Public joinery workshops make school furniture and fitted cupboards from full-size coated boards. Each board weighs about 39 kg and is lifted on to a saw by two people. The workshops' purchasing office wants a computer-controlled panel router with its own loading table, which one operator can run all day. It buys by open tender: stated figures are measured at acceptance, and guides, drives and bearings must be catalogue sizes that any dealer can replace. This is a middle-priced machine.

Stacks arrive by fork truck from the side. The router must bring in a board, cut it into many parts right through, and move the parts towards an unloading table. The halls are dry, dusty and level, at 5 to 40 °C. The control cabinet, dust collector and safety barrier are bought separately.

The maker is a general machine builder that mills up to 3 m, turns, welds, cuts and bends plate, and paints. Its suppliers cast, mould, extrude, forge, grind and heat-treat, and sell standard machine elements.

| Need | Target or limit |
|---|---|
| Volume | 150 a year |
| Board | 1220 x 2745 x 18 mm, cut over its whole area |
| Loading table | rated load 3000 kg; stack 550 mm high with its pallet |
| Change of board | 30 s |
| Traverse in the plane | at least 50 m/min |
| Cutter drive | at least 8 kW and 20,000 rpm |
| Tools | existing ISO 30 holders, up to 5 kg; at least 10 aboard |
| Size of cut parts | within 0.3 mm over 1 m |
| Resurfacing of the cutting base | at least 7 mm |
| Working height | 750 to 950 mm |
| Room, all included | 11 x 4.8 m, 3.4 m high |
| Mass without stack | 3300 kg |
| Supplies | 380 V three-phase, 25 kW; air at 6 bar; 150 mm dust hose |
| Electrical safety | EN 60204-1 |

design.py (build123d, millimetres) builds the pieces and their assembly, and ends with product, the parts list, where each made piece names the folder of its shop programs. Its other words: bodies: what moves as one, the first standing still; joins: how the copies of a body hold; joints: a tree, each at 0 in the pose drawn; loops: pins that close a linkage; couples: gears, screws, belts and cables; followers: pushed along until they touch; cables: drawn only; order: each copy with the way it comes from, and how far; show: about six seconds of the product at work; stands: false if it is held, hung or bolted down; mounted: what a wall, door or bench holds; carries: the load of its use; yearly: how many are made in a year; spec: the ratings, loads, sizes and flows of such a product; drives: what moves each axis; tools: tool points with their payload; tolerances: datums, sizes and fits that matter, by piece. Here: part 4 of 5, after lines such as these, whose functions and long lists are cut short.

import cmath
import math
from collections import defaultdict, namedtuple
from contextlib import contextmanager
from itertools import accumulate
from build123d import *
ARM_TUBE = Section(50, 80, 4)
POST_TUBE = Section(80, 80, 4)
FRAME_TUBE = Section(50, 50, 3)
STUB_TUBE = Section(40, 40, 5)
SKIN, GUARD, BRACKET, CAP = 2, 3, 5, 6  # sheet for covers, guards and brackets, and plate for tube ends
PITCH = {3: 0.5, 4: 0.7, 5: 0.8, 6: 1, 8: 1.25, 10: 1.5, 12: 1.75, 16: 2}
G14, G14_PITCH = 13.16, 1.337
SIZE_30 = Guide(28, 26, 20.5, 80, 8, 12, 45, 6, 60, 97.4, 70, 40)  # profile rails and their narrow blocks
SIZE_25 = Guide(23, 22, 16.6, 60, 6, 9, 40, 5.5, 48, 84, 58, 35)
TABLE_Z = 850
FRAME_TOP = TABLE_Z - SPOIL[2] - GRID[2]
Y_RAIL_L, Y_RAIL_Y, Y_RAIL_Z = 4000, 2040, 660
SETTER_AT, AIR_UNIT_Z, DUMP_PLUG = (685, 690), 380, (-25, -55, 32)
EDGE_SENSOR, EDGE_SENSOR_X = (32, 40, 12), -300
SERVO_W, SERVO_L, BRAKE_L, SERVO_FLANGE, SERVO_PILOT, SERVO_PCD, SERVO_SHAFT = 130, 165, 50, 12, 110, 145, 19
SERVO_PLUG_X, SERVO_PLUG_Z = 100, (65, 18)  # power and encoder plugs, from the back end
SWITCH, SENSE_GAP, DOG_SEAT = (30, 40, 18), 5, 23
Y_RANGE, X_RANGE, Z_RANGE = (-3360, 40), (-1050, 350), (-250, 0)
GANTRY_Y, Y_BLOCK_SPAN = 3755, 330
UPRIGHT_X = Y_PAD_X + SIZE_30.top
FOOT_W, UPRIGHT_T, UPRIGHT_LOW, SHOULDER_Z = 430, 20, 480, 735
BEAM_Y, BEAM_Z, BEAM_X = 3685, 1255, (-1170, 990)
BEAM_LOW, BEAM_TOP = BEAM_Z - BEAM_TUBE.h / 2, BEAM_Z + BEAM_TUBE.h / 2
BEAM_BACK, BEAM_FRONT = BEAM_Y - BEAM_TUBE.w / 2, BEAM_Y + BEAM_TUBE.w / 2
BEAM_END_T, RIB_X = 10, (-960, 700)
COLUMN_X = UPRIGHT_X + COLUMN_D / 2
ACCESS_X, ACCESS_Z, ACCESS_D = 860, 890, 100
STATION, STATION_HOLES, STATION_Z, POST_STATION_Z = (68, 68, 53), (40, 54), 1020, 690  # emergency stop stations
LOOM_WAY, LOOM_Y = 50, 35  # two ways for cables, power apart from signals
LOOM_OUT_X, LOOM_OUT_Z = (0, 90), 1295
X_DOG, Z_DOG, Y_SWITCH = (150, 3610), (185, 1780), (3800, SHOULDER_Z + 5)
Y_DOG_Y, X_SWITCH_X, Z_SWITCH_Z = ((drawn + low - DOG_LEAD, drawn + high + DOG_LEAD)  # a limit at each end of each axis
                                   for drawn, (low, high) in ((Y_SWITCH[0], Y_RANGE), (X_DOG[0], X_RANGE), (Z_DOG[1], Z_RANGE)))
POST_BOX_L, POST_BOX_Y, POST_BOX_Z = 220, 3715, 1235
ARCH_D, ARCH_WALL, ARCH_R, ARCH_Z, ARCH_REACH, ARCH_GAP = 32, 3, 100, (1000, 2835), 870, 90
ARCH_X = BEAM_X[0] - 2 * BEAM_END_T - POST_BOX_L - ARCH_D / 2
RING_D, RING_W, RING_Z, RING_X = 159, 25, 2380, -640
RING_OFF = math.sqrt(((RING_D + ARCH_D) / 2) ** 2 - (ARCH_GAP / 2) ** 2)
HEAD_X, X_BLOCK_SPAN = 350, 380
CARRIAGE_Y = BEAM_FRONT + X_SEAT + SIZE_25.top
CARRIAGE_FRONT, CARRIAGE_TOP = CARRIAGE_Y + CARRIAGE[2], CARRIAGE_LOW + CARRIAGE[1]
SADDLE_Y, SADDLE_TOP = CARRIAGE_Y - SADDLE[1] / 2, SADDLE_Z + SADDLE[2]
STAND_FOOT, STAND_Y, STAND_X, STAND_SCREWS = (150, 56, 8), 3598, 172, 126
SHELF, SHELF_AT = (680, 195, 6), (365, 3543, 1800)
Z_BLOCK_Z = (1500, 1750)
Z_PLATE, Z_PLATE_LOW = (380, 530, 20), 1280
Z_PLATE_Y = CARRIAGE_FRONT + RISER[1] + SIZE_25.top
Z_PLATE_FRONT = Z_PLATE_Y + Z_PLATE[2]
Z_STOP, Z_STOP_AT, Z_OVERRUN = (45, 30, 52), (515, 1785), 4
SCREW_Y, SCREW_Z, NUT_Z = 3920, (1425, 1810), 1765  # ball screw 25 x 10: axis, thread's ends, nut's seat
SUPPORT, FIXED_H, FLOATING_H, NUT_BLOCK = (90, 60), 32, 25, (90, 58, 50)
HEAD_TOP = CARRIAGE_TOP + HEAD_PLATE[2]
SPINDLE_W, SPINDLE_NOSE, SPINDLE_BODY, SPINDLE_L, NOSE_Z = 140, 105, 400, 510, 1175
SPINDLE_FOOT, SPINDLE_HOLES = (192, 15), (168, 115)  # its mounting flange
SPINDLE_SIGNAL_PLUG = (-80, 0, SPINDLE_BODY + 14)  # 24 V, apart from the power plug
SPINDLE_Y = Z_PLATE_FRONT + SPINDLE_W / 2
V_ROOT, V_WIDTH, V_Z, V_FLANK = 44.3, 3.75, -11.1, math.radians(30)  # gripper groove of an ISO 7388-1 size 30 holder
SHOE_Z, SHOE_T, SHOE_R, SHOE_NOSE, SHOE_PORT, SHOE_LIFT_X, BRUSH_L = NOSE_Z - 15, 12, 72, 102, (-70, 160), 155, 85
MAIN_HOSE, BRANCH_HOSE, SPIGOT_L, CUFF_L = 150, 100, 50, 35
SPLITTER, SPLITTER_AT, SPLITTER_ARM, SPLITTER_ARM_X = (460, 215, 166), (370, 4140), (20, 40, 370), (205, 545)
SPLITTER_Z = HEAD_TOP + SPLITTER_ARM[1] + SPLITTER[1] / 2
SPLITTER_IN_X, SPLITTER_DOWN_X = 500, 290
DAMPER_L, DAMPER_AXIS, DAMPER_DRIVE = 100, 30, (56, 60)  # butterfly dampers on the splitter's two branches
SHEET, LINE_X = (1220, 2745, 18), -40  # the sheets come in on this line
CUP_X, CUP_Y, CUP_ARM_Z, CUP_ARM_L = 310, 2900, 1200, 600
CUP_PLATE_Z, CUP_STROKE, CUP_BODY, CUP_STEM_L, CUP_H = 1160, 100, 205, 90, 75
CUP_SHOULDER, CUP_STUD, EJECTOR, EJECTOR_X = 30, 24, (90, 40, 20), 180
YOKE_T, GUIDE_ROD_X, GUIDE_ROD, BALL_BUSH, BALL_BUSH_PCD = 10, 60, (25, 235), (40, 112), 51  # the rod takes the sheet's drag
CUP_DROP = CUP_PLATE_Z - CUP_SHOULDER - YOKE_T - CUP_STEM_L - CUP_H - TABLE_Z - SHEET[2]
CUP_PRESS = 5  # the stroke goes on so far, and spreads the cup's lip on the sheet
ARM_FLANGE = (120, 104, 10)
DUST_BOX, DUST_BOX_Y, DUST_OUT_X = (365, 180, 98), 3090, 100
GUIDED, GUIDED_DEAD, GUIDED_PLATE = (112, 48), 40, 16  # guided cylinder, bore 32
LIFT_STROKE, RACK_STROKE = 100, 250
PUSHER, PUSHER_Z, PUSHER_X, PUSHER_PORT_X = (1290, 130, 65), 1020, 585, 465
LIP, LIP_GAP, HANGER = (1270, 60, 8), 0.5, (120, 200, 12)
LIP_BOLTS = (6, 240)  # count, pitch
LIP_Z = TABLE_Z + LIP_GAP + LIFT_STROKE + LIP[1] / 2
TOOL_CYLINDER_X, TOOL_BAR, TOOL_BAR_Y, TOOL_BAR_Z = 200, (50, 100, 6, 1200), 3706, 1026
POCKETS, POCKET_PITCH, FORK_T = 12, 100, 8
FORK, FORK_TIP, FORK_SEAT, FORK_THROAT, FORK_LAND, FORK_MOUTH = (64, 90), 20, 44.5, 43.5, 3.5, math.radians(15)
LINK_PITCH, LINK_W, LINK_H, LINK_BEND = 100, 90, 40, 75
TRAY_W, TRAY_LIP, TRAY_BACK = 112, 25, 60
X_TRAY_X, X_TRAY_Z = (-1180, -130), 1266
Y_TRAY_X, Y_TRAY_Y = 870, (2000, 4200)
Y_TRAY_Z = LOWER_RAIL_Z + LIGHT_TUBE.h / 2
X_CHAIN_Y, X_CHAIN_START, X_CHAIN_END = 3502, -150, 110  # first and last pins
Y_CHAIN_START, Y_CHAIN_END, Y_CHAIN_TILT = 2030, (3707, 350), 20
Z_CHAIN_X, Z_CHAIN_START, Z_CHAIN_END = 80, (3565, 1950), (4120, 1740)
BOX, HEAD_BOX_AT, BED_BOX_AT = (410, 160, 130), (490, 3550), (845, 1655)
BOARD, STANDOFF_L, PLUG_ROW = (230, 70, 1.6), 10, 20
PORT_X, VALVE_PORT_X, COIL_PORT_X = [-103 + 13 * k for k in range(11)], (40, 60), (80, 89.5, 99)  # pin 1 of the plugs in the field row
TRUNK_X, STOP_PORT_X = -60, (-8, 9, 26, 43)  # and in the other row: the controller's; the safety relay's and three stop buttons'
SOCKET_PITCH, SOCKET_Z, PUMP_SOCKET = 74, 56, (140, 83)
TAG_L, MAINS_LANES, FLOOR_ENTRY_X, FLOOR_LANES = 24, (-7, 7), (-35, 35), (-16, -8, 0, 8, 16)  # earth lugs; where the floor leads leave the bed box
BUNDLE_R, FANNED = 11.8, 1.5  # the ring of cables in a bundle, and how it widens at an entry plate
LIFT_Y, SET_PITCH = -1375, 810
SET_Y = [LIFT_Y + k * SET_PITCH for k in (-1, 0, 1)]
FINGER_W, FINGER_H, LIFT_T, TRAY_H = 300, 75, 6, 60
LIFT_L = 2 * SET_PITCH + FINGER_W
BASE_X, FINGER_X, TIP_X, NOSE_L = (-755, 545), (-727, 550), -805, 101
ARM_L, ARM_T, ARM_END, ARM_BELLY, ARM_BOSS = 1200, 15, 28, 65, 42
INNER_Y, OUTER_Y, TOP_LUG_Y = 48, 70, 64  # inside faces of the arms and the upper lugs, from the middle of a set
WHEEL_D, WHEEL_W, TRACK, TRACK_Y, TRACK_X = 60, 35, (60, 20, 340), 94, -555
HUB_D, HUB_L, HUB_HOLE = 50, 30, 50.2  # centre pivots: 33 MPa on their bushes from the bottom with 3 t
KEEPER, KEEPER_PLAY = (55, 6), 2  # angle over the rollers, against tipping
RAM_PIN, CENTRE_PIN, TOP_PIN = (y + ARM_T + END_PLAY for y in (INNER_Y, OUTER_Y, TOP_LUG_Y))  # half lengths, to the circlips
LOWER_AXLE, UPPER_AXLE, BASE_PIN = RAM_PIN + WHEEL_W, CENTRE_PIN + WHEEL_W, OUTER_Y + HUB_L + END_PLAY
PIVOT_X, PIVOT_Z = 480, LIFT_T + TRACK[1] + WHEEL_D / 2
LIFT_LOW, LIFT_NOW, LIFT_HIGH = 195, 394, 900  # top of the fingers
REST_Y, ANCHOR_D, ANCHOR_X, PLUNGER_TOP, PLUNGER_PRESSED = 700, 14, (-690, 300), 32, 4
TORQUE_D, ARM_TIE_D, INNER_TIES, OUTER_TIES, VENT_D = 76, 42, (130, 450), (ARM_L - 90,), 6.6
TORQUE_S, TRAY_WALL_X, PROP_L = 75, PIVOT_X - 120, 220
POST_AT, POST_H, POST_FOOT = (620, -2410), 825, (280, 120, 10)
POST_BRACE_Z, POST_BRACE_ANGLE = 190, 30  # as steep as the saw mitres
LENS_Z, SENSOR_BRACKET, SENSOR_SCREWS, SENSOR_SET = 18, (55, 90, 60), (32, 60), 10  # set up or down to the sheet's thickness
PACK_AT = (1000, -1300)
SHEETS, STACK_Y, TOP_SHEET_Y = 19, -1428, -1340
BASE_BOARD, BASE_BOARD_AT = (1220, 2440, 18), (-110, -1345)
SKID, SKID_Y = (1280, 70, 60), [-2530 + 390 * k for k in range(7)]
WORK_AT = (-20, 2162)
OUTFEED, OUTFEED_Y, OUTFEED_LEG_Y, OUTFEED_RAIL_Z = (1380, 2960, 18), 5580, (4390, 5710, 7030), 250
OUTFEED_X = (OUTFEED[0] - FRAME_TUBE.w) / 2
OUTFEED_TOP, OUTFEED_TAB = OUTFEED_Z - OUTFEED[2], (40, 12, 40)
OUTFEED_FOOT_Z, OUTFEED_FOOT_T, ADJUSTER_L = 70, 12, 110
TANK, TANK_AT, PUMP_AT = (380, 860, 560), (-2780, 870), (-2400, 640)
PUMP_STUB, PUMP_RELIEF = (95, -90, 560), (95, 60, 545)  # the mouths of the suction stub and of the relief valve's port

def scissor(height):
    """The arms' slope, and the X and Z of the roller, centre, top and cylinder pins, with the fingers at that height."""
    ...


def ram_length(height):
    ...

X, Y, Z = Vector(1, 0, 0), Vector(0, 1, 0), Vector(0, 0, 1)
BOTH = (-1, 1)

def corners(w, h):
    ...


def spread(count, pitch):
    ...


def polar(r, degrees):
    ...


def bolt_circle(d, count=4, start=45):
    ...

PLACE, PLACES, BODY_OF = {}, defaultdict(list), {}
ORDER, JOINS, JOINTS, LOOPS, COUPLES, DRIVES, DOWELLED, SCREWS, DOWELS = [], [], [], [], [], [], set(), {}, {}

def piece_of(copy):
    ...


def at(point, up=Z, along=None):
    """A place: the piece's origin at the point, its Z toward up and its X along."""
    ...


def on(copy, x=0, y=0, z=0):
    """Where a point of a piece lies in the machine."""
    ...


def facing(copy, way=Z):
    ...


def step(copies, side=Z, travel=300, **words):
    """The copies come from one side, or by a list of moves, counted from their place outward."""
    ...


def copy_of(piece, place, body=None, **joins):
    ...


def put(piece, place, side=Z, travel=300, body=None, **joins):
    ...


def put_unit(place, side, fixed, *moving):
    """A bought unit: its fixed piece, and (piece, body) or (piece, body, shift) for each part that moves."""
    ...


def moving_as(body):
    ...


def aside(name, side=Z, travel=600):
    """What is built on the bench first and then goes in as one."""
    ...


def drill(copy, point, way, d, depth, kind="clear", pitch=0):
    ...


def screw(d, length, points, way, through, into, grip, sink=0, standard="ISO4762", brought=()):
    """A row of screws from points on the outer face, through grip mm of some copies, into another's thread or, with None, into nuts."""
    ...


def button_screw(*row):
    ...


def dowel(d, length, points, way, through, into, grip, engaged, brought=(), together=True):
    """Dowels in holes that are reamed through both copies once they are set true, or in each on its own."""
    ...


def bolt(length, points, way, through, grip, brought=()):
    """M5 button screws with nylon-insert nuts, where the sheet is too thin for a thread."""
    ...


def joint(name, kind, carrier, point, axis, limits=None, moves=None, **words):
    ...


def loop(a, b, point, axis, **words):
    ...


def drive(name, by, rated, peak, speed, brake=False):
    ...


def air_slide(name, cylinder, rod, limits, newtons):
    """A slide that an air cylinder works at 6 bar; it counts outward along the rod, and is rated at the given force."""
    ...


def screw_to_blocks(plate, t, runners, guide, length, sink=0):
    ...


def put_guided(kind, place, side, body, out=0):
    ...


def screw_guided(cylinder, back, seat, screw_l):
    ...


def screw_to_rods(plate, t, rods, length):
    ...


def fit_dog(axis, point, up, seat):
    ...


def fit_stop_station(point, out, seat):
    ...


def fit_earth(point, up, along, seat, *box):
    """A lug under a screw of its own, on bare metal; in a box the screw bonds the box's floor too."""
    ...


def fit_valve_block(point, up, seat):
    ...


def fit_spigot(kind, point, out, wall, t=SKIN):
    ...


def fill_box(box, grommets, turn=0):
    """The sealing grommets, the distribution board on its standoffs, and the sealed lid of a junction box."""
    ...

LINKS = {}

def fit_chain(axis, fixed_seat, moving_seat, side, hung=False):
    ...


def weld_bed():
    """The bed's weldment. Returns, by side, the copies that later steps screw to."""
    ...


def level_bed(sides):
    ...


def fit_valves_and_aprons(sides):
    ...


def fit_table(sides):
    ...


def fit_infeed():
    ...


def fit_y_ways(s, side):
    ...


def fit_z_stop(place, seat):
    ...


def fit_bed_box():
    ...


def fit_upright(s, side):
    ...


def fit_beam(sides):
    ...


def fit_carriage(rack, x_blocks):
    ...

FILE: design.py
def fit_slide(housing, z_blocks):
    with aside("Z slide", Y):
        plate = put("Z plate", at((HEAD_X, Z_PLATE_Y, Z_PLATE_LOW + Z_PLATE[1] / 2), Y))
        fit_z_stop(at((Z_STOP_AT[0], Z_PLATE_Y, Z_STOP_AT[1]), -Y), plate)
        fit_dog("Z", (Z_DOG[0], Z_PLATE_Y, Z_DOG[1]), -Y, plate)
    screw_to_blocks(plate, Z_PLATE[2], z_blocks, SIZE_25, 20, 7)
    screw(8, 25, [(HEAD_X + x, Z_PLATE_FRONT, NUT_Z - NUT_BLOCK[2] / 2 + z) for x, z in corners(70, 26)], -Y, [plate], housing, Z_PLATE[2], 9)
    spindle, shaft = put_unit(at((HEAD_X, SPINDLE_Y, NOSE_Z)), Y, "Spindle", ("Spindle shaft", "spindle"))
    foot = lambda s, z: on(spindle, s * SPINDLE_HOLES[0] / 2, SPINDLE_FOOT[1] - SPINDLE_W / 2, (SPINDLE_NOSE + SPINDLE_BODY) / 2 + z)
    screw(8, 30, [foot(s, z) for s in BOTH for z in spread(3, SPINDLE_HOLES[1])], -Y, [spindle], plate, SPINDLE_FOOT[1])  # trammed and changed from the front
    dowel(8, 24, [foot(-1, -SPINDLE_HOLES[1] / 2)], -Y, spindle, plate, SPINDLE_FOOT[1], 11, together=False)  # it is trammed about this pin
    joint("spindle", "hinge", "slide", on(spindle, z=SPINDLE_NOSE), -Z)
    drive("spindle", (spindle, shaft), 7.2, 8.6, 144000)  # 9 kW from 12,000 rpm, to 24,000 rpm
    put("Tool holder", PLACE[shaft], -Z, 100, "spindle", clamp=shaft)  # the drawbar holds it by the pull stud and lets it go for a change
    lifter = at((HEAD_X + SHOE_LIFT_X, Z_PLATE_FRONT + GUIDED[1] / 2, SHOE_Z + SHOE_T + GUIDED_PLATE + LIFT_STROKE), -Z)
    cylinder, rods = put_guided("Guided cylinder", lifter, Y, "dust hood", LIFT_STROKE)
    screw_guided(cylinder, -Y, plate, 60)
    with moving_as("dust hood"):
        with aside("dust shoe", [Z * -160, Y * 500]):
            shoe = put("Dust shoe", at((HEAD_X, SPINDLE_Y, SHOE_Z)))
            put("Shoe spigot", at(on(shoe, *SHOE_PORT, SHOE_T)), weld=shoe)
            put("Brush", at(on(shoe, z=-BRUSH_L)), -Z, glue=shoe)
        screw_to_rods(shoe, SHOE_T, rods, 20)
    air_slide("dust hood", cylinder, rods, (-LIFT_STROKE, 0), 360)
    bracket = put("Z chain bracket", at((Z_CHAIN_X + 60, Z_PLATE_FRONT, Z_CHAIN_END[1] - 140)), Y)
    screw(6, 16, [on(bracket, 50, BRACKET, z) for z in (25, 95)], -Y, [bracket], plate, BRACKET)
    return bracket


def fit_head_gear(saddle, head):
    """The shelf with its junction box, and the dust splitter."""
    with aside("shelf stand", -Y):
        shelf = put("Shelf", at(Vector(SHELF_AT) - Z * SHELF[2]))
        posts = [put("Stand post", at((HEAD_X + s * STAND_X, STAND_Y, SADDLE_TOP + STAND_FOOT[2]), Z, Y), -Z, weld=shelf) for s in BOTH]
        feet = [put("Stand foot", at(on(post, z=-STAND_FOOT[2])), -Z, weld=post) for post in posts]
        stand = put("Z chain stand", at((Z_CHAIN_X - LINK_W / 2, Z_CHAIN_START[0] + LINK_H / 2, SHELF_AT[2]), X), weld=shelf)
    for foot in feet:
        screw(8, 25, [on(foot, x, 0, STAND_FOOT[2]) for x in spread(2, STAND_SCREWS)], -Z, [foot], saddle, STAND_FOOT[2])
    box = put("Head box", at((*HEAD_BOX_AT, SHELF_AT[2])))
    button_screw(6, 8, [on(box, x, y, SKIN) for x, y in corners(300, 90)], -Z, [box], shelf, SKIN)
    fit_earth(on(box, -130, -20, SKIN), Z, -X, shelf, box)
    fill_box(box, [("Trunk grommet", (-BOX[0] / 2, -42, 48), -X), ("Spindle grommet", (-BOX[0] / 2, 24, 48), -X), ("Head grommet", (-150, BOX[1] / 2, 48), Y)], 180)
    x, y = SPLITTER_AT
    with aside("splitter"):
        trough = put("Splitter", at((x, y, SPLITTER_Z), Y))
        put("Splitter front", at((x, y + SPLITTER[2], SPLITTER_Z), -Y), Y, weld=trough)
        fit_spigot("Main spigot", Vector(SPLITTER_IN_X, y + SPLITTER[2] / 2, SPLITTER_Z + SPLITTER[1] / 2), Z, trough)
        back = fit_spigot("Main spigot", Vector(SPLITTER_IN_X, y, SPLITTER_Z), -Y, trough)
        down = fit_spigot("Branch spigot", Vector(SPLITTER_DOWN_X, y + SPLITTER[2] / 2, SPLITTER_Z - SPLITTER[1] / 2), -Z, trough)
        arms = [put("Splitter arm", at((arm_x, y - 200, HEAD_TOP + SPLITTER_ARM[1] / 2), Y), -Z, weld=trough) for arm_x in SPLITTER_ARM_X]
    for arm in arms:
        screw(8, 55, [on(arm, z=z) + Z * SPLITTER_ARM[1] / 2 for z in (18, 62)], -Z, [arm], head, SPLITTER_ARM[1])
    for name, kind, spigot, opened in (("pusher damper", "Main damper", back, 0), ("cutter damper", "Branch damper", down, 90)):  # one is open at a time
        unit = put_unit(PLACE[spigot] * Pos(0, 0, SPIGOT_L), [facing(spigot) * (CUFF_L + 5), (Y if opened else Z) * 500], kind,
                        (f"{kind} disc", name, Pos(0, 0, DAMPER_AXIS) * Rot(opened, 0, 0)))
        JOINS.append([unit[0], spigot, "clamp"])
        joint(name, "hinge", "carriage", on(unit[1]), X, (-opened, 90 - opened))
        drive(name, unit, 4, 4, 180)
    return shelf, stand


def fit_tool_rack(beam):
    with aside("tool bar", [Z * -100, Y * -900]):
        with moving_as("tool rack"):
            bar = put("Tool bar", at((-TOOL_BAR[3] / 2, TOOL_BAR_Y, TOOL_BAR_Z), X))
            forks = [put("Tool fork", at((x, SPINDLE_Y - RACK_STROKE, TOOL_BAR_Z + TOOL_BAR[2]))) for x in spread(POCKETS, POCKET_PITCH)]
            for fork in forks:
                screw(5, 16, [on(fork, x, -53, FORK_T) for x in (-15, 15)], -Z, [fork], bar, FORK_T)
        units = [put_guided("Rack cylinder", at((s * TOOL_CYLINDER_X, TOOL_BAR_Y - GUIDED_PLATE, BEAM_LOW - GUIDED[1] / 2), Y), -Y, "tool rack") for s in BOTH]
        for _, rods in units:
            screw_to_rods(bar, TOOL_BAR[2], rods, 16)
    for cylinder, _ in units:
        screw_guided(cylinder, Z, beam, 55)
    for fork in forks:
        if round(on(fork).X) != HEAD_X:  # this pocket's tool is in the spindle
            put("Tool holder", at(on(fork, z=FORK_T / 2 - V_Z - (V_WIDTH - FORK_LAND) / 2)), [Y * 80, Z * -75, Y * 700], body="tool rack", snap=fork)
    air_slide("tool rack", *units[0], (0, RACK_STROKE), 720)  # one cylinder is named, both are rated


def fit_pusher():
    cylinder_y = BEAM_BACK - HANGER[2] - GUIDED[1] / 2
    with aside("pusher hood", -Y):
        with moving_as("pusher"):
            hood = put("Pusher", at((0, BEAM_BACK - PUSHER[1] / 2, PUSHER_Z), -Z))
            for s in BOTH:
                fit_spigot("Branch spigot", on(hood, s * PUSHER_PORT_X), Z, hood, GUARD)
            for s in BOTH:
                lip = put("Pusher lip", at((0, on(hood).Y + s * PUSHER[1] / 2, LIP_Z), Y * s, X * -s), Y * s)
                bolt(20, [on(lip, x, 0, LIP[2]) for x in spread(*LIP_BOLTS)], Y * -s, [lip], LIP[2] + GUARD)
        units = [put_guided("Guided cylinder", at((s * PUSHER_X, cylinder_y, PUSHER_Z + GUIDED_PLATE), -Z), Z, "pusher") for s in BOTH]
        for _, rods in units:
            screw_to_rods(hood, GUARD, rods, 12)
    for k, (cylinder, _) in enumerate(units, 1):
        screw_guided(cylinder, Y, f"Pusher hanger-{k}", 55)
    air_slide("pusher", *units[0], (0, LIFT_STROKE), 720)  # one cylinder is named, both are rated


def fit_loader(beam):
    root = BEAM_BACK - ARM_FLANGE[2]
    with aside("cup frame", -Y):
        bar = put("Cup bar", at((LINE_X - CUP_X + ARM_TUBE.w / 2, root - CUP_ARM_L + ARM_TUBE.w / 2, CUP_ARM_Z), X))
        arms = [put("Cup arm", at((LINE_X + s * CUP_X, root - CUP_ARM_L, CUP_ARM_Z), Y), X * s, weld=bar) for s in BOTH]
        flanges = [put("Arm flange", PLACE[arm] * Pos(0, 0, CUP_ARM_L), Y, weld=arm) for arm in arms]
        plates = [put("Cup plate", at((on(arm).X, CUP_Y, CUP_PLATE_Z - ARM_FLANGE[2])), -Z, weld=arm) for arm in arms]
        box = put("Dust box", at((LINE_X, DUST_BOX_Y, CUP_PLATE_Z)), weld=bar)
        top = put("Dust box top", at(on(box, z=DUST_BOX[2]), -Z), weld=box)
        fit_spigot("Main spigot", on(top), Z, top)
        for s in BOTH:
            fit_spigot("Branch spigot", on(box, s * DUST_OUT_X), -Z, box)
    for k, (flange, plate) in enumerate(zip(flanges, plates), 1):
        screw(8, 20, [on(flange, x, y) for x, y in corners(92, 76)], Y, [flange], beam, ARM_FLANGE[2], brought=[Z * 150, Y * -900])
        cylinder, rod = put_unit(at(on(plate, z=ARM_FLANGE[2])), Z, "Cup cylinder", ("Cup cylinder rod", f"cup {k}"))
        screw(6, 20, [on(plate, x, y) for x, y in corners(38, 38)], Z, [plate], cylinder, ARM_FLANGE[2])
        bush = put("Ball bush", at(on(cylinder, GUIDE_ROD_X)))
        screw(5, 16, [on(bush, x, y, 8) for x, y in bolt_circle(BALL_BUSH_PCD)], -Z, [bush], plate, 8)
        with moving_as(f"cup {k}"):
            yoke = put("Cup yoke", at(on(rod, z=-CUP_SHOULDER - YOKE_T)), -Z, 60)
            drill(yoke, on(yoke), Z, 12.2, YOKE_T)
            guide = put("Guide rod", at(on(yoke, GUIDE_ROD_X, 0, YOKE_T)))
            screw(12, 30, [on(yoke, GUIDE_ROD_X)], Z, [yoke], guide, YOKE_T)
            stem = put("Cup stem", at(on(yoke, z=-CUP_STEM_L)), -Z, 60)
            drill(stem, on(stem, z=CUP_STEM_L), -Z, 12, 23, "tap", 1.25)
            drill(stem, on(stem), Z, G14, 13, "tap", G14_PITCH)
            drill(stem, on(stem), Z, 8, 44)
            drill(stem, on(stem, 15, 0, 38), -X, G14, 11, "tap", G14_PITCH)
            put("Push in fitting", at(on(stem, 15, 0, 38), X), X, 60)
            put("Suction cup", PLACE[stem], -Z, 40)
        air_slide(f"cup {k}", cylinder, rod, (0, CUP_DROP + CUP_PRESS), 630)
    ejector = put("Ejector", at((EJECTOR_X, root - CUP_ARM_L, CUP_ARM_Z), -Y), -Y)  # the cups hold while the table's vacuum is off
    screw(4, 25, [on(ejector, x, 12, EJECTOR[2]) for x in (-30, 0)], Y, [ejector], bar, EJECTOR[2])
    fit_valve_block(on(arms[0], -ARM_TUBE.w / 2, 0, 250), -X, arms[0])
    tray = put("X tray", at((X_TRAY_X[0], BEAM_BACK - TRAY_W, X_TRAY_Z), X))
    button_screw(6, 12, [(sum(X_TRAY_X) / 2 + x, BEAM_BACK - GUARD, X_TRAY_Z + 46) for x in spread(4, 320)], Y, [tray], beam, GUARD)
    return tray


def fit_hose_arch():
    with aside("hose arch", -X):
        arches = [put("Hose arch", at((ARCH_X, POST_BOX_Y + y, ARCH_Z[0])), Y) for y in spread(2, ARCH_GAP)]
        put("Hose ring", at((ARCH_X - RING_OFF, POST_BOX_Y, RING_Z)), -X, weld=arches)
        put("Hose ring", at((RING_X, POST_BOX_Y, ARCH_Z[1] + RING_OFF), X), weld=arches)
    for arch in arches:
        for z in (-50, 50):
            clamp = put("Tube clamp", at((ARCH_X + ARCH_D / 2, on(arch).Y, POST_BOX_Z + z), -X), -X, clamp=arch)
            screw(6, 50, [on(clamp, x, 0, ARCH_D + 8) for x in (-28, 28)], X, [clamp], "Post box cap-1", ARCH_D + 8)


# ---------------------------------------------------------------- lift
def fit_pin(kind, point, half, body, rollers=False):
    """A pin of the lift with its circlips; an axle has a roller inside each."""
    with moving_as(body):
        pin = put(kind, at(point, Y), [Y * (half + FINGER_W / 2 + 20), Z * 500])
        for s in BOTH:
            if rollers:
                with aside(f"{body}, {'far' if s > 0 else 'near'} one", Y * s, 60):
                    wheel = put("Lift roller", at(point + Y * s * (half - WHEEL_W - 0.2), Y * s))
                    put("Long bush", PLACE[wheel] * Pos(0, 0, (WHEEL_W - HUB_L) / 2), Y * s, 40, press=wheel)
            put("Base circlip" if kind == "Base pin" else "Circlip", at(point + Y * s * (half + 0.05), Y * s), Y * s, 15, snap=pin)


def weld_arms(kind, y, inside, root, slope, ties, hub, bushes, before=()):
    """Two arms with their hubs and the ties between them. They rise from root toward +X (inner) or -X (outer)."""
    hand = 1 if kind == "Inner" else -1
    place = lambda s: at((root[0], y + s * (inside + ARM_T / 2) + hand * ARM_T / 2, root[1]), Y * -hand, Vector(hand * math.cos(slope), 0, math.sin(slope)))
    first = put(f"{kind} arm", place(-1), Y, weld=before)
    for x in INNER_TIES + OUTER_TIES + (TORQUE_S,) * (hand < 0):  # these vent the tubes and hold the arm for milling
        drill(first, on(first, x), facing(first), VENT_D, ARM_T)
    tubes = [put(f"{kind} tie", at((on(first, x).X, y - inside, on(first, x).Z), Y), Y, weld=first) for x in ties]
    arms, seats = [first, put(f"{kind} arm", place(1), Y, weld=tubes)], []
    for arm, s in zip(arms, BOTH):
        outer_end = inside + (ARM_T if hand > 0 else HUB_L)  # flush on the side where the next arm or the lug lies
        boss_at = at((on(arm, hub).X, y + s * (outer_end - HUB_L), on(arm, hub).Z), Y * s)
        hub_piece, bush = ("Arm hub", "Long bush") if hand > 0 else ("Base hub", "Base bush")
        seats.append((bush, put(hub_piece, boss_at, Y * s, 60, weld=arm), boss_at, Y * s))
        seats += [("Bush", arm, PLACE[arm] * Pos(x, 0, 0), Y * -s) for x in bushes]
    return arms, seats


def press_bushes(seats):
    for kind, seat, place, side in seats:
        put(kind, place, side, 40, press=seat)


def build_lift():
    slope, roller, centre, top, eye = scissor(LIFT_NOW)
    pivot, upper = (PIVOT_X, PIVOT_Z), (roller[0], top[1])
    spot = lambda pin, y: Vector(pin[0], y, pin[1])
    near_y = LIFT_Y - LIFT_L / 2
    front = put("Base front", at((BASE_X[0] - FRAME_TUBE.w / 2, near_y, FRAME_TUBE.h / 2), Y))
    trays = [put("Base tray", at(((BASE_X[0] + TRAY_WALL_X) / 2, y, 0)), weld=front) for y in SET_Y]
    for y, tray in zip(SET_Y, trays):
        for s in BOTH:
            put("Track", at((TRACK_X - TRACK[2] / 2, y + s * TRACK_Y, LIFT_T + TRACK[1] / 2), X), weld=tray)
            put("Base lug", at(spot(pivot, y + s * (OUTER_Y - 1 - ARM_T / 2) + ARM_T / 2), -Y), weld=tray)
    back = put("Base back", at((BASE_X[1] + 5, near_y, TRAY_H / 2), Y), weld=trays)
    guard = put("Switch guard", at((BASE_X[1] - 25, near_y, 54), -Y), -Y, weld=back)
    for y, tray in zip(SET_Y, trays):
        put("Service prop", at((TRACK_X + TRACK[2] / 2 + 40, y - FINGER_W / 2 + 36, LIFT_T + STUB_TUBE.h / 2), X), rests=tray)
    for s in BOTH:
        put("Rest post", at((BASE_X[1] + 10 + FRAME_TUBE.w / 2, LIFT_Y + s * REST_Y, 0)), weld=back)
    pressed = at((BASE_X[1] + 25, near_y, LIFT_LOW - POST_TUBE.h + PLUNGER_PRESSED - PLUNGER_TOP), Y, -X)
    switch, plunger = put_unit(pressed, Z, "Limit switch", ("Limit switch plunger", "limit plunger"))
    joint("limit plunger", "slide", "frame", on(plunger, 0, 15, 10), Z, (-6, 0))
    screw(4, 25, [on(switch, x, 0, 20) for x in (-9, 9)], -Y, [switch], guard, 20)
    push = (spot(eye, 0) - spot(pivot, 0)).normalized()
    stroke = [ram_length(height) - ram_length(LIFT_NOW) for height in (LIFT_LOW, LIFT_HIGH)]
    for k, (name, y) in enumerate(zip(("lift", "second ram", "third ram"), SET_Y), 1):
        unit = [copy_of(piece, at(spot(pin, y), push, Y.cross(push)), body)
                for piece, pin, body in (("Lift cylinder", pivot, f"barrel {k}"), ("Lift cylinder rod", eye, f"ram {k}"))]
        step(unit)
        joint(f"barrel {k}", "hinge", "frame", spot(pivot, y), Y)
        joint(name, "slide", f"barrel {k}", spot(eye, y), push, stroke if k == 1 else (stroke[0] - 1, stroke[1] + 1), f"ram {k}")
        loop(f"ram {k}", f"inner arms {k}", spot(eye, y), Y)
        if k == 1:
            # One cylinder is named, all three are rated, on one line at 160 bar; the "brake" is the pack's check valve
            drive(name, unit, 241000, 241000, 10, brake=True)
    for k, y in enumerate(SET_Y, 1):
        with moving_as(f"inner arms {k}"), aside(f"inner pair {k}"):
            press_bushes(weld_arms("Inner", y, INNER_Y, roller, slope, INNER_TIES, ARM_L / 2, (0, ARM_L))[1])
            fit_pin("Lower axle", spot(roller, y), LOWER_AXLE, f"lower rollers {k}", rollers=True)
        fit_pin("Ram pin", spot(eye, y), RAM_PIN, f"inner arms {k}")
    with moving_as("outer arms"), aside("outer frame"):
        tube, seats = (), []
        for y in SET_Y:
            arms, more = weld_arms("Outer", y, OUTER_Y, pivot, slope, OUTER_TIES, 0, (ARM_L,), tube)
            seats += more
            if y != SET_Y[-1]:
                tube = put("Torque tube", at(on(arms[1], TORQUE_S, 0, ARM_T), Y), Y, weld=arms[1])
        press_bushes(seats)
        for k, y in enumerate(SET_Y, 1):
            fit_pin("Upper axle", spot(upper, y), UPPER_AXLE, f"upper rollers {k}", rollers=True)
    for y in SET_Y:
        fit_pin("Base pin", spot(pivot, y), BASE_PIN, "frame")
    joint("outer arms", "hinge", "frame", spot(pivot, LIFT_Y), Y)
    for k, y in enumerate(SET_Y, 1):
        for s in BOTH:
            put("Thrust washer", at(spot(centre, y + s * OUTER_Y), Y * -s), body="outer arms")
        fit_pin("Centre pin", spot(centre, y), CENTRE_PIN, "outer arms")
        joint(f"inner arms {k}", "hinge", "outer arms", spot(centre, y), Y)
        joint(f"lower rollers {k}", "hinge", f"inner arms {k}", spot(roller, y), Y)
        joint(f"upper rollers {k}", "hinge", "outer arms", spot(upper, y), Y)
    with moving_as("platform"), aside("finger platform"):
        spine = put("Spine", at((FINGER_X[1] + POST_TUBE.w / 2, near_y, LIFT_NOW - POST_TUBE.h / 2), Y))
        for s in BOTH:
            put("Spine cap", at((on(spine).X, LIFT_Y + s * LIFT_L / 2, on(spine).Z), Y * s), Y * s, weld=spine)
        ramp = Vector(FINGER_X[0] - TIP_X, 0, FINGER_H)
        for y in SET_Y:
            finger = put("Finger", at((sum(FINGER_X) / 2, y, LIFT_NOW), -Z), weld=spine)
            middle = Vector(TIP_X, y, LIFT_NOW - FINGER_H) + ramp.normalized() * NOSE_L / 2
            put("Finger nose", at(middle, ramp.cross(Y).normalized(), ramp), -X, weld=finger)
            for s in BOTH:
                put("Track", at((TRACK_X - TRACK[2] / 2, y + s * TRACK_Y, LIFT_NOW - LIFT_T - TRACK[1] / 2), X), -Z, weld=finger)
                put("Pivot lug", at(spot(top, y + s * (TOP_LUG_Y + ARM_T / 2) - ARM_T / 2), Y), -Z, weld=finger)
    for y in SET_Y:
        fit_pin("Top pin", spot(top, y), TOP_PIN, "platform")
    for k, y in enumerate(SET_Y, 1):
        for wall, floor, up in ((f"Base tray-{k}", 0, 1), (f"Finger-{k}", LIFT_NOW, -1)):
            with moving_as(BODY_OF[wall]):
                heel = (TRACK_X - up * TRACK[2] / 2, y + FINGER_W / 2 - LIFT_T, floor + up * (PIVOT_Z + WHEEL_D / 2 + KEEPER_PLAY + KEEPER[1]))
                keeper = put("Roller keeper", at(heel, X * up, -Y), [Z * up * 70, Y * 200, Z * 500])
                screw(6, 12, [on(keeper, -LIFT_T, 45, TRACK[2] / 2 + x) for x in spread(3, 140)], -Y, [wall], keeper, LIFT_T)
    joint("platform", "hinge", "inner arms 2", spot(top, LIFT_Y), Y)
    for k in (1, 3):
        loop(f"inner arms {k}", "platform", spot(top, SET_Y[k - 1]), Y)
    for k, y in enumerate(SET_Y, 1):
        loop("frame", f"lower rollers {k}", spot(roller, y), Y, type="slot", along=[1, 0, 0])
        loop("platform", f"upper rollers {k}", spot(upper, y), Y, type="slot", along=[1, 0, 0])


def build_post():
    x, y = POST_AT
    foot = put("Post foot", at((x - POST_TUBE.w / 2 - 12 + POST_FOOT[0] / 2, y, 0)))
    post = put("Post", at((x, y, POST_FOOT[2])), weld=foot)
    c, s = polar(1, POST_BRACE_ANGLE)
    put("Post brace", at((x + POST_TUBE.w / 2 + POST_BRACE_Z * s / c, y, POST_FOOT[2]), Vector(-s, 0, c), Vector(c, 0, s)), X, weld=[foot, post])
    put("Post cap", at(on(post, z=POST_H)), weld=post)
    face = x + POST_TUBE.w / 2
    bracket = put("Sensor bracket", at((face, y, TABLE_Z + SHEET[2] - LENS_Z), -Y), X)  # the beam lies level with the top of a sheet on the table
    screw(5, 12, [on(bracket, BRACKET, -SENSOR_SCREWS[1], z) for z in spread(2, SENSOR_SCREWS[0])], -X, [], post, BRACKET)
    sensor = put("Sheet sensor", at(on(bracket, SENSOR_BRACKET[0] - 20)))
    screw(4, 30, [on(sensor, 0, v, 26) for v in (-18, 18)], -Z, [sensor], bracket, 26)
    fit_stop_station((face, y, POST_STATION_Z), X, post)


def build_outfeed():
    rail_z, sides, legs, feet = OUTFEED_TOP - FRAME_TUBE.h / 2, [], [], []
    for s in BOTH:
        sides.append(put("Outfeed side", at((s * OUTFEED_X, OUTFEED_Y - OUTFEED[1] / 2, rail_z), Y)))
        legs.append([put("Outfeed leg", at((s * OUTFEED_X, y, OUTFEED_FOOT_Z + OUTFEED_FOOT_T)), X * s, weld=sides[-1]) for y in OUTFEED_LEG_Y])
        for k, y in enumerate(OUTFEED_LEG_Y):
            feet.append(put("Outfeed foot", at((s * OUTFEED_X, y, OUTFEED_FOOT_Z)), X * s, weld=legs[-1][k]))
            if k:
                put("Outfeed rail", at((s * OUTFEED_X, y - FRAME_TUBE.w / 2, OUTFEED_RAIL_Z), -Y), X * s, weld=legs[-1][k - 1:k + 1])
    for y, pair in zip(OUTFEED_LEG_Y, zip(*legs)):
        for z, ends in ((OUTFEED_RAIL_Z, pair), (rail_z, sides)):
            put("Outfeed tie", at((FRAME_TUBE.w / 2 - OUTFEED_X, y, z), X), weld=ends)
    tabs = [put("Outfeed tab", at((s * (OUTFEED_X - FRAME_TUBE.w / 2), OUTFEED_Y + y, OUTFEED_TOP - OUTFEED_TAB[1] / 2), X * -s, Y * -s), weld=side)
            for s, side in zip(BOTH, sides) for y in spread(4, 920)]
    for foot in feet:  # the table is let down as the spoilboard is skimmed
        drill(foot, on(foot, z=OUTFEED_FOOT_T), -Z, 16, OUTFEED_FOOT_T, "tap", PITCH[16])
        with aside(f"adjuster of {foot}", -Z, 60):
            put("Levelling foot", at(on(foot, z=-OUTFEED_FOOT_Z)))
            put("Levelling nut", at(on(foot), -Z), travel=60)
    top = put("Outfeed top", at((0, OUTFEED_Y, OUTFEED_TOP)))
    for tab in tabs:
        screw(6, 20, [on(tab, 0, OUTFEED_TAB[1] / 2 + OUTFEED[2], OUTFEED_TAB[2] / 2)], -Z, [top], tab, OUTFEED[2], 8)


def load_sheets():
    below, z = [f"Finger-{k}" for k in (1, 2, 3)], LIFT_NOW
    with moving_as("platform"):
        for _ in range(3):
            below, z = put("Base board", at((*BASE_BOARD_AT, z)), rests=below), z + BASE_BOARD[2]
        below, z = [put("Skid", at((LINE_X - 35, y, z)), rests=below) for y in SKID_Y], z + SKID[2]
        put("Sheet pack", at((LINE_X, STACK_Y, z)), rests=below)
    top = put("Faced sheet", at((LINE_X, TOP_SHEET_Y, TABLE_Z)), body="next sheet")
    work = put("Faced sheet", at((*WORK_AT, TABLE_Z)), -Y, body="cut sheet")
    # The pusher takes the cut sheet off the table, on to bridge and outfeed table; the rest of its way it is drawn by hand, with the gantry away.
    # The two sheets lie free
    joint("cut sheet", "slide", "frame", on(work), Y, (0, OUTFEED_Y - WORK_AT[1]), loose=True)
    joint("next sheet", "slide", "frame", on(top), Y, (0, WORK_AT[1] - TOP_SHEET_Y), loose=True, after={"cut sheet": OUTFEED_Y - WORK_AT[1]})


def build_router():
    with aside("bed weldment"):
        sides = weld_bed()
    level_bed(sides)
    fit_valves_and_aprons(sides)
    fit_bed_box()
    fit_table(sides)
    fit_infeed()
    for s, side in sides.items():
        fit_y_ways(s, side)
    joint("Y", "slide", "frame", (0, GANTRY_Y, Y_RAIL_Z), Y, Y_RANGE, "gantry")
    joint("X", "slide", "gantry", (HEAD_X, CARRIAGE_Y, BEAM_Z), X, X_RANGE, "carriage")
    joint("Z", "slide", "carriage", (HEAD_X, Z_PLATE_Y, sum(Z_BLOCK_Z) / 2), Z, Z_RANGE, "slide")
    with moving_as("gantry"):
        (_, motor), (far_plate, _) = (fit_upright(s, side) for s, side in sides.items())
        drive("Y", motor, 3000, 7800, 1000)  # 5.4 N m, 10:1, pinions of 63.66; one servo is named, both are rated
        beam, rack, x_blocks = fit_beam(sides)
    with moving_as("carriage"):
        saddle, head, housing, z_blocks = fit_carriage(rack, x_blocks)
    with moving_as("slide"):
        z_bracket = fit_slide(housing, z_blocks)
    with moving_as("carriage"):
        shelf, stand = fit_head_gear(saddle, head)
    with moving_as("gantry"):
        fit_tool_rack(beam)
        fit_pusher()
        x_tray = fit_loader(beam)
        fit_hose_arch()
        ahead, up = Vector(0, *polar(-1, Y_CHAIN_TILT)), Vector(0, *polar(1, 90 + Y_CHAIN_TILT))
        y_bracket = put("Y chain bracket", at(Vector(UPRIGHT_X - BRACKET, *Y_CHAIN_END) + ahead * LINK_PITCH / 2 - up * (LINK_H / 2 + BRACKET), ahead), -Y)
        screw(8, 16, [on(y_bracket, 0, 202, z) for z in (-22, 22)], X, [y_bracket], far_plate, BRACKET)
    fit_chain("Y", "Y tray-1", y_bracket, [Z * 25, X * 500])
    fit_chain("X", x_tray, shelf, [Z * 30, Y * -200])
    fit_chain("Z", stand, z_bracket, -X, hung=True)
    dampers = {spigot: damper for damper, spigot, _ in JOINS if piece_of(damper).endswith("damper")}
    for spigot in [copy for copy in PLACE if "spigot" in copy]:
        kind = "Main hose clip" if "Main" in spigot else "Branch hose clip"
        stub, length = (dampers[spigot], DAMPER_L) if spigot in dampers else (spigot, SPIGOT_L)
        put(kind, PLACE[stub] * Pos(0, 0, length - CUFF_L), facing(stub), CUFF_L + 10, BODY_OF[stub], clamp=stub)


build_router()
with aside("lift table", -Y):
    build_lift()
with aside("sensor post", -Y):
    build_post()
with aside("outfeed table", Y):
    build_outfeed()
put("Power pack", at((*PACK_AT, 0)))
step([copy_of("Pump tank", at((*TANK_AT, 0))), copy_of("Vacuum pump", at((*PUMP_AT, 0))), copy_of("Tank hatch", at((TANK_AT[0], TANK_AT[1] - TANK[1] / 2, 315), -Y))])
put("Tank lid", at((*TANK_AT, TANK[2] + 30)), rests="Pump tank-1")
put("Relief valve", at(on("Vacuum pump-1", *PUMP_RELIEF), Y), Y, 60)  # no hand valve can shut it off
put("Suction hose clip", at(on("Vacuum pump-1", *PUMP_STUB) + Y * CUFF_L, -Y), -Y, 60, clamp="Vacuum pump-1")
load_sheets()


# ================================================================ cables and hoses
LEADS = []
POWER, ENCODER, SIGNAL, AIR, VACUUM, DUST, OIL = ("#d9701e rubber", "#2f7d4a rubber", "black rubber", "#3b74c4 plastic", "#77787a rubber",
                                                  "#bfa384 rubber", "#1a1a1a rubber")
EARTH, WAY_OIL = "#9bbf2e plastic", "#d8c27a plastic"


class Lead:
    """A cable or hose, laid from point to point. Without a finish it is the centre line of a bundle, which others follow."""

    def __init__(self, d, finish, body, point, way):
        self.d, self.finish, self.lane, self.points = d, finish, Vector(), []
        self.via(point, way, body)
        if finish:
            LEADS.append(self)

    def via(self, point, way, body=None):
        """A free curve to a point."""
        self.points.append((body or self.points[-1][0], Vector(point), Vector(way).normalized()))
        return self

    def go(self, **to):
        """A bend, and a straight to the coordinates named."""
        body, here, before = self.points[-1]
        there = Vector(*(to.get(name, value) for name, value in zip("xyz", here)))
        way = (there - here).normalized()
        cut = 3.3 * self.d * math.tan(math.radians(way.get_angle(before)) / 2)
        if cut > 0.1:
            self.points[-1:] = [(body, here - before * cut, before), (body, here + way * cut, way)]
        return self.via(there, way)

    def ahead(self, length):
        _, here, way = self.points[-1]
        return self.via(here + way * length, way)

    def follow(self, points, lane=None):
        """Beside a centre line, keeping its place in the bundle."""
        self.lane, before = (self.lane, self.points[-1][2]) if lane is None else (lane, points[0][2])
        for body, point, way in points:
            self.lane -= (before + way) * (self.lane.dot(way) / (1 + before.dot(way)))
            self.via(point + self.lane, way, body)
            before = way
        return self

    def through(self, seal, u=0, v=0, sense=1):
        """Out of a box (1) or into it (-1) by a hole of its own in a grommet; u is to the right and v up, seen from outside."""
        drill(seal, on(seal, u, v, -2), facing(seal), self.d, SKIN + 4)
        return self.via(on(seal, u, v, SKIN / 2 - 5 * sense), facing(seal) * sense, BODY_OF[seal]).ahead(10)

    def into_bundle(self, seal, points, lane):
        """Out of the bed box, and along a bundle's centre line."""
        return self.through(seal, -FANNED * lane.X, FANNED * lane.Z).follow(points[2:], lane)

    def onward(self):
        return Lead(self.d, None, *self.points[-1])

    def plug(self, copy, point, way):
        """It ends on a piece; point and way are the piece's own."""
        return self.via(on(copy, *point), facing(copy, way), BODY_OF[copy])


def lead_from(d, finish, copy, point, way):
    return Lead(d, finish, BODY_OF[copy], on(copy, *point), facing(copy, way))


def bundle(side):
    """The centre line of the power (1) or signal (-1) bundle: through the Y chain, up the far upright, through the X chain."""
    x, y = BED_BOX_AT[0] + side * SOCKET_PITCH / 2, BEAM_Y - side * LOOM_Y
    bed = Lead(16, None, "frame", (x, BED_BOX_AT[1] + BOX[0] / 2 - 15, Y_TRAY_Z + SOCKET_Z), Y).ahead(30)
    bed.via((Y_TRAY_X + side * 18, Y_TRAY_Y[0], Y_TRAY_Z + 25), Y).follow(LINKS["Y"], X * side * 18)
    column = bed.onward().ahead(82).go(z=560).via((COLUMN_X, y, 900), Z).go(z=BEAM_LOW + 30)
    beam = column.onward().go(z=LOOM_OUT_Z).go(x=LOOM_OUT_X[side > 0]).go(y=X_CHAIN_Y - side * 18).go(x=-80).follow(LINKS["X"], Y * -side * 18)
    return bed.points, column.points[1:], beam.points[1:]


def lane_at(degrees, r=BUNDLE_R):
    u, v = polar(r, degrees)
    return Vector(u, 0, v)


def from_socket(d, finish, route, lane):
    """A cable that runs unbroken from a cabinet socket through the bed box."""
    lead = Lead(d, finish, "frame", route[0][0][1] - Y * (BOX[0] - 35) + lane, Y)
    return lead.into_bundle("Power grommet-1" if finish == POWER else "Signal grommet-1", sum(route, []), lane)


def lay_drives():
    for d, finish, side, plug_z, places in ((9, POWER, 1, SERVO_PLUG_Z[0], (45, 135, 225, 315)), (6, ENCODER, -1, SERVO_PLUG_Z[1], (30, 62, 94, 126))):
        route, lanes = bundle(side), [lane_at(a) for a in places]
        near, far, cross = (on(f"Servo-{k}", SERVO_PLUG_X, 0, plug_z - SERVO_L) for k in (1, 2, 3))
        top = on("Brake servo-1", SERVO_PLUG_X, 0, plug_z - SERVO_L - BRAKE_L)
        from_socket(d, finish, route[:1], lanes[0]).ahead(105 - side * 8).go(x=far.X).go(z=far.Z).go(y=far.Y)
        from_socket(d, finish, route[:2], lanes[1]).go(z=BEAM_Z - 30).go(x=-COLUMN_X).go(z=660).go(x=near.X, y=near.Y + 60).go(z=near.Z).go(y=near.Y)
        from_socket(d, finish, route, lanes[2]).go(x=274 - side * 4).go(y=cross.Y).go(z=cross.Z).go(x=cross.X)
        from_socket(d, finish, route, lanes[3]).go(x=258 - side * 4).go(y=3690).go(x=top.X, z=top.Z).go(y=top.Y)
    motor = from_socket(14, POWER, bundle(1), Vector()).go(x=242).go(y=3577).go(x=Z_CHAIN_X).go(z=1875).follow(LINKS["Z"], Vector())
    motor.go(z=NOSE_Z + SPINDLE_BODY - 20).go(x=HEAD_X - 110).plug("Spindle-1", (-30, SPINDLE_W / 2 + 15, SPINDLE_BODY - 20), X)
    pack, pump = (lead_from(12, SIGNAL, "Cabinet socket-3", (lane, 0, -20), -Z).ahead(60 - lane).go(y=BED_BOX_AT[1] + PUMP_SOCKET[0] - lane)
                  .go(x=BED_BOX_AT[0] + 50).through("Mains grommet-1", -lane) for lane in MAINS_LANES)
    pack.go(x=1020).go(z=7).go(y=PACK_AT[1] + 300).go(z=540).go(y=PACK_AT[1] + 173)
    pump.go(x=1004).go(z=14).go(y=1310).go(x=-2150).go(y=PUMP_AT[1] + 400).go(z=240).go(x=PUMP_AT[0] + 140)

def lay_signals():
    route = bundle(-1)

    def to_gantry(d, lane, x, sections, row=-PLUG_ROW):
        return lead_from(d, SIGNAL, "Distribution board-1", (x, row, 12), X + Z).into_bundle("Signal grommet-1", sum(route[:sections], []), lane)

    for d, lane, x in ((10, 12, TRUNK_X), (6, -22, STOP_PORT_X[0])):  # board 1: supplies and signals; the stop circuit
        lead_from(d, SIGNAL, "Cabinet socket-2", (-22, lane / 2, -20), -Z).plug("Distribution board-1", (x, PLUG_ROW, 12), X - Z)
    from_socket(8, SIGNAL, route, lane_at(165)).through("Trunk grommet-1", sense=-1).plug("Distribution board-2", (TRUNK_X, PLUG_ROW, 12), -X - Z)
    far, near = to_gantry(4, lane_at(198), PORT_X[10], 1), to_gantry(4, lane_at(220), PORT_X[9], 2)
    near.go(z=BEAM_Z - 42).go(x=-COLUMN_X).go(z=700).go(y=3580).go(z=UPRIGHT_LOW - 10)
    for s, lead in ((1, far.ahead(105).go(x=800).go(z=UPRIGHT_LOW - 10)), (-1, near)):
        lead.go(x=s * (UPRIGHT_X - 8)).go(z=618).go(y=Y_SWITCH[0]).go(z=Y_SWITCH[1] - SWITCH[1] / 2)
    for s, x, lane, port in zip(BOTH, X_SWITCH_X, (lane_at(242), lane_at(195, 7)), PORT_X[7:9]):
        to_gantry(4, lane, port, 2).follow(route[2][:5]).go(y=BEAM_BACK - 18).go(z=BEAM_TOP + 9).go(y=X_DOG[1]).go(x=x - s * SWITCH[0] / 2)
    valves = on("Air valve block-3")
    to_gantry(6, lane_at(270), VALVE_PORT_X[1], 2).follow(route[2][:5]).go(y=valves.Y).go(x=valves.X - 58).go(z=valves.Z + 28)
    to_gantry(5, lane_at(300), COIL_PORT_X[2], 2).go(z=BEAM_Z).go(x=COLUMN_X + 50).via(on("Beam end-2"), X).go(x=on("Oiler-1", -90).X)
    stops = to_gantry(5, lane_at(245, 7), STOP_PORT_X[3], 1, PLUG_ROW).follow(route[1][:-1])
    stops.via(on("Stop station-2", 0, -40, -60), Z + Y).plug("Stop station-2", (0, -3, 0), Z)
    onward = lead_from(5, SIGNAL, "Stop station-2", (0, 3, 0), -Z).go(y=BEAM_Y + LOOM_Y + 12).go(z=BEAM_Z - 54).go(x=-ACCESS_X)
    onward.go(z=STATION_Z).go(y=on("Stop station-1").Y)
    vacuum_switch = on("Ejector-1", -30, EJECTOR[1] / 2, EJECTOR[2] / 2)
    lead_from(4, SIGNAL, "Air valve block-3", (-75, -32, 10), -Y).go(z=1290).go(y=2970).go(x=vacuum_switch.X).go(y=vacuum_switch.Y).go(z=vacuum_switch.Z)

    def on_floor(lane, x, row=-PLUG_ROW):
        seal, place = divmod(lane, len(FLOOR_LANES))
        lead = lead_from(5, SIGNAL, "Distribution board-1", (x, row, 12), Z - Y).through(f"Floor grommet-{seal + 1}", FLOOR_LANES[place])
        return lead.go(x=948 + 5 * lane).go(z=4)

    sensor, limit, station = on("Sheet sensor-1", 15, 0, 13), on("Limit switch-1", 0, 12, 20), on("Stop station-3", 0, -STATION[1] / 2 - 18, 14)
    edge, dump = on("Edge sensor-1", 0, EDGE_SENSOR[1] / 2, 6), on("Air unit-1", *DUMP_PLUG)
    buttons = [on(f"Contact block-{k}", z=-36) - Z * 20 for k in (1, 2, 3)]
    on_floor(0, PORT_X[1]).go(y=PACK_AT[1] + 430).go(x=limit.X + 60).go(y=limit.Y + 200).via(limit, -Y)
    on_floor(1, PORT_X[2]).go(y=PACK_AT[1] + 420).go(x=sensor.X + 60).go(y=sensor.Y + 90).go(z=sensor.Z - 80).go(y=sensor.Y).go(z=sensor.Z).go(x=sensor.X)
    on_floor(2, PORT_X[3]).go(x=490).go(y=SETTER_AT[1]).go(z=FRAME_TOP + 20).go(x=SETTER_AT[0] - 14)
    on_floor(3, PORT_X[4]).go(x=482).go(y=edge.Y + 90).go(z=722).go(x=edge.X).go(z=edge.Z).go(y=edge.Y)
    for lead, x, button in ((on_floor(4, PORT_X[5]), 474, buttons[2]), (on_floor(5, STOP_PORT_X[1], PLUG_ROW), 466, buttons[1])):
        lead.go(x=x).go(y=button.Y).go(z=722).go(x=button.X).go(z=button.Z)
    lead_from(4, SIGNAL, "Contact block-3", (0, 0, -48), -Z).ahead(20).go(y=buttons[0].Y).go(x=on("Contact block-1", z=-48).X)
    on_floor(6, STOP_PORT_X[2], PLUG_ROW).go(y=PACK_AT[1] + 410).go(x=station.X).go(y=station.Y + 90).go(z=station.Z - 100).go(y=station.Y).go(z=station.Z)
    on_floor(7, VALVE_PORT_X[0]).go(x=300).go(z=on("Air valve block-1").Z + 15).go(y=on("Air valve block-1", z=66).Y)
    on_floor(8, COIL_PORT_X[0]).go(y=PACK_AT[1] + 400).go(x=790).go(y=PACK_AT[1] - 120).go(z=400).go(x=PACK_AT[0] - 20)
    on_floor(9, COIL_PORT_X[1]).go(x=500).go(y=dump.Y).go(x=dump.X).go(z=dump.Z)

    def from_head(d, x):
        return lead_from(d, SIGNAL, "Distribution board-2", (x, -PLUG_ROW, 12), Z + X).ahead(10)

    from_head(5, VALVE_PORT_X[1]).through("Head grommet-1", -9).go(y=3770).go(x=HEAD_X + 80).go(z=CARRIAGE_TOP - 135).go(y=CARRIAGE_Y - 66)
    for lane, port, z in zip((0, 9), PORT_X[9:], Z_SWITCH_Z):
        lead = from_head(4, port).through("Head grommet-1", lane).go(y=3775 - lane).go(x=78 - lane)
        lead.go(y=CARRIAGE_FRONT + 9).go(z=z).go(x=Z_DOG[0] - SWITCH[0] / 2)
    sensors = from_head(6, PORT_X[7]).through("Spindle grommet-1").go(x=Z_CHAIN_X + 14).go(z=1890).follow(LINKS["Z"], X * 14)
    port = on("Spindle-1", *SPINDLE_SIGNAL_PLUG)
    sensors.go(z=port.Z).go(y=port.Y).go(x=port.X)


def lay_earth():
    """6 mm2 from the cabinet to the bed, and on to gantry and head, which the rails' balls don't bond."""
    route, crimp = bundle(-1), (TAG_L, 0, 3)
    tag = on("Earth tag-1", *crimp)
    lead_from(4, EARTH, "Cabinet socket-1", (-14, 0, -20), -Z).ahead(18).go(x=tag.X, z=tag.Z).go(y=tag.Y)
    gantry, head = (lead_from(4, EARTH, f"Earth tag-{k}", crimp, X).into_bundle("Signal grommet-1", route[0] + route[1] + route[2][:stop], lane_at(place))
                    for k, stop, place in ((2, 5, 330), (3, None, 355)))
    tag = on("Earth tag-4", *crimp)
    gantry.go(y=BEAM_BACK - 14).go(z=tag.Z).go(x=10).go(x=tag.X, y=tag.Y)
    head.through("Trunk grommet-1", 0, -12, -1).plug("Earth tag-5", crimp, -X)


def lay_way_oil():
    far, near, head = (Lead(4, WAY_OIL, "gantry", (on("Oiler-1", -90).X, BEAM_Y + y, BEAM_Z + z), -X) for y, z in bolt_circle(11, 3, 210))
    for s, lead, runner in ((1, far, "Y block-3"), (-1, near, "Y block-1")):
        port = on(runner, SIZE_30.block_l / 2, 0, 31)
        lead.go(x=s * COLUMN_X + 60).go(y=BEAM_Y - LOOM_Y).go(x=s * COLUMN_X + 20).go(z=710).go(y=3548).go(z=UPRIGHT_LOW - 10)
        lead.go(x=port.X).go(z=623).go(y=port.Y + 25).go(z=port.Z).go(y=port.Y)
    route, port = bundle(1), on("X block-3", -SIZE_25.block_l / 2, 0, 30)
    spare_lane = Lead(4, None, *route[0][0]).follow(sum(route, []), lane_at(45))
    head.go(x=RIB_X[1] - 20).follow(spare_lane.points[2 - len(route[2]):]).go(x=248).go(y=3700).go(x=66).go(y=port.Y).go(z=port.Z).go(x=port.X)


def lay_air():
    """Air and the cups' vacuum."""
    route = bundle(-1)
    bed, head, arm = (f"Air valve block-{k}" for k in (1, 2, 3))
    outlet, jet = on("Air unit-1", 50, 0, 32), on("Ejector-1", -EJECTOR[0] / 2, 0, EJECTOR[2] / 2)
    lead_from(8, AIR, bed, (-95, 0, 10), -X).ahead(50).go(z=outlet.Z).go(y=outlet.Y).go(x=outlet.X)
    feed = lead_from(8, AIR, bed, (95, 0, 10), X).ahead(50).go(y=1890).go(z=70).go(x=Y_TRAY_X - 18).go(z=176).go(y=Y_TRAY_Y[0] - 50)
    feed.follow(route[0][2:] + route[1] + route[2][:5], Vector()).go(y=on(arm).Y + 60).go(x=on(arm).X - 10).go(z=on(arm).Z + 32)
    lead_from(6, AIR, arm, (-28, -30, 36), -Y).go(z=1275).go(y=2985).go(x=jet.X - 40).go(y=jet.Y).go(z=jet.Z).go(x=jet.X)
    for k in (1, 2):  # a branch to each cup
        port = on(f"Push in fitting-{k + 1}", z=20)
        branch = lead_from(8, VACUUM, "Ejector-1", (20 * k - 20, -EJECTOR[1] / 2, EJECTOR[2] / 2), -Y).go(z=1110).go(x=port.X + 200).go(z=1040).go(y=CUP_Y, x=port.X + 130)
        branch.via(port, -X, f"cup {k}")
    for k, x in zip((1, 2, 3), (56, 28, 0)):
        port = on(f"Pin cylinder-{k}", -20, 0, -50)
        lead_from(6, AIR, bed, (x, 30, 36), Y).go(z=660).go(y=1860).go(z=480).go(x=port.X - 70, y=port.Y).go(z=port.Z).go(x=port.X)
    for k, x in ((1, -28), (2, -56)):
        port = on(f"Short cylinder-{k}", 0, -20, -10)
        lead_from(4, AIR, bed, (x, 30, 36), Y).go(z=690).go(x=-560, y=700 + x).go(z=FRAME_TOP + 5 * k + 1).go(x=port.X).go(y=port.Y).go(z=port.Z)
    for k, x, y in ((1, -62, 3090), (2, -50, 3220)):
        port = on(f"Cup cylinder-{k}", 0, 27, 190)
        lead_from(6, AIR, arm, (x, -30, 26), -Y).go(z=port.Z).go(x=port.X, y=y).go(y=port.Y)
    for x, z, copy in ((28, 1140, "Guided cylinder-2"), (0, 1140, "Guided cylinder-3"), (56, 1106, "Rack cylinder-1"), (42, 1096, "Rack cylinder-2")):
        port = on(copy, z=-RACK_STROKE - GUIDED_DEAD) if "Rack" in copy else on(copy) - Y * GUIDED[1] / 2
        lead_from(6, AIR, arm, (x, 30, 36), Y).go(z=z).go(x=port.X).go(y=port.Y)
    supply = lead_from(8, AIR, arm, (80, -32, 10), -Y).go(z=1262).go(x=-60).go(y=X_CHAIN_Y, z=1289).go(x=-110).follow(LINKS["X"], Y * 18)
    supply.go(x=250).go(z=1900).go(y=3790).go(z=on(head).Z).go(y=CARRIAGE_Y - 10).go(x=on(head).X - 95)
    for x, lane, port in ((-56, -14, on("Spindle-1", 0, 55, 440)), (-28, -24, on("Guided cylinder-1", 40, -24, -120))):
        lead = lead_from(6, AIR, head, (x, 30, 36), Y).go(z=1900 + x).go(x=20 + lane).go(y=Z_CHAIN_START[0]).go(x=Z_CHAIN_X + lane).go(z=1905)
        lead.follow(LINKS["Z"], X * lane).go(z=1560 + lane).go(y=4160).go(x=port.X).go(z=port.Z).go(y=port.Y)
    for x, lane, damper, d in ((28, 680, "Main damper-1", MAIN_HOSE), (56, 640, "Branch damper-1", BRANCH_HOSE)):
        port = on(damper, d / 2 + 8 + DAMPER_DRIVE[1], 0, DAMPER_AXIS)
        lead_from(6, AIR, head, (x, 30, 36), Y).go(z=1880 - x).go(x=lane).go(y=port.Y).go(z=port.Z).go(x=port.X)
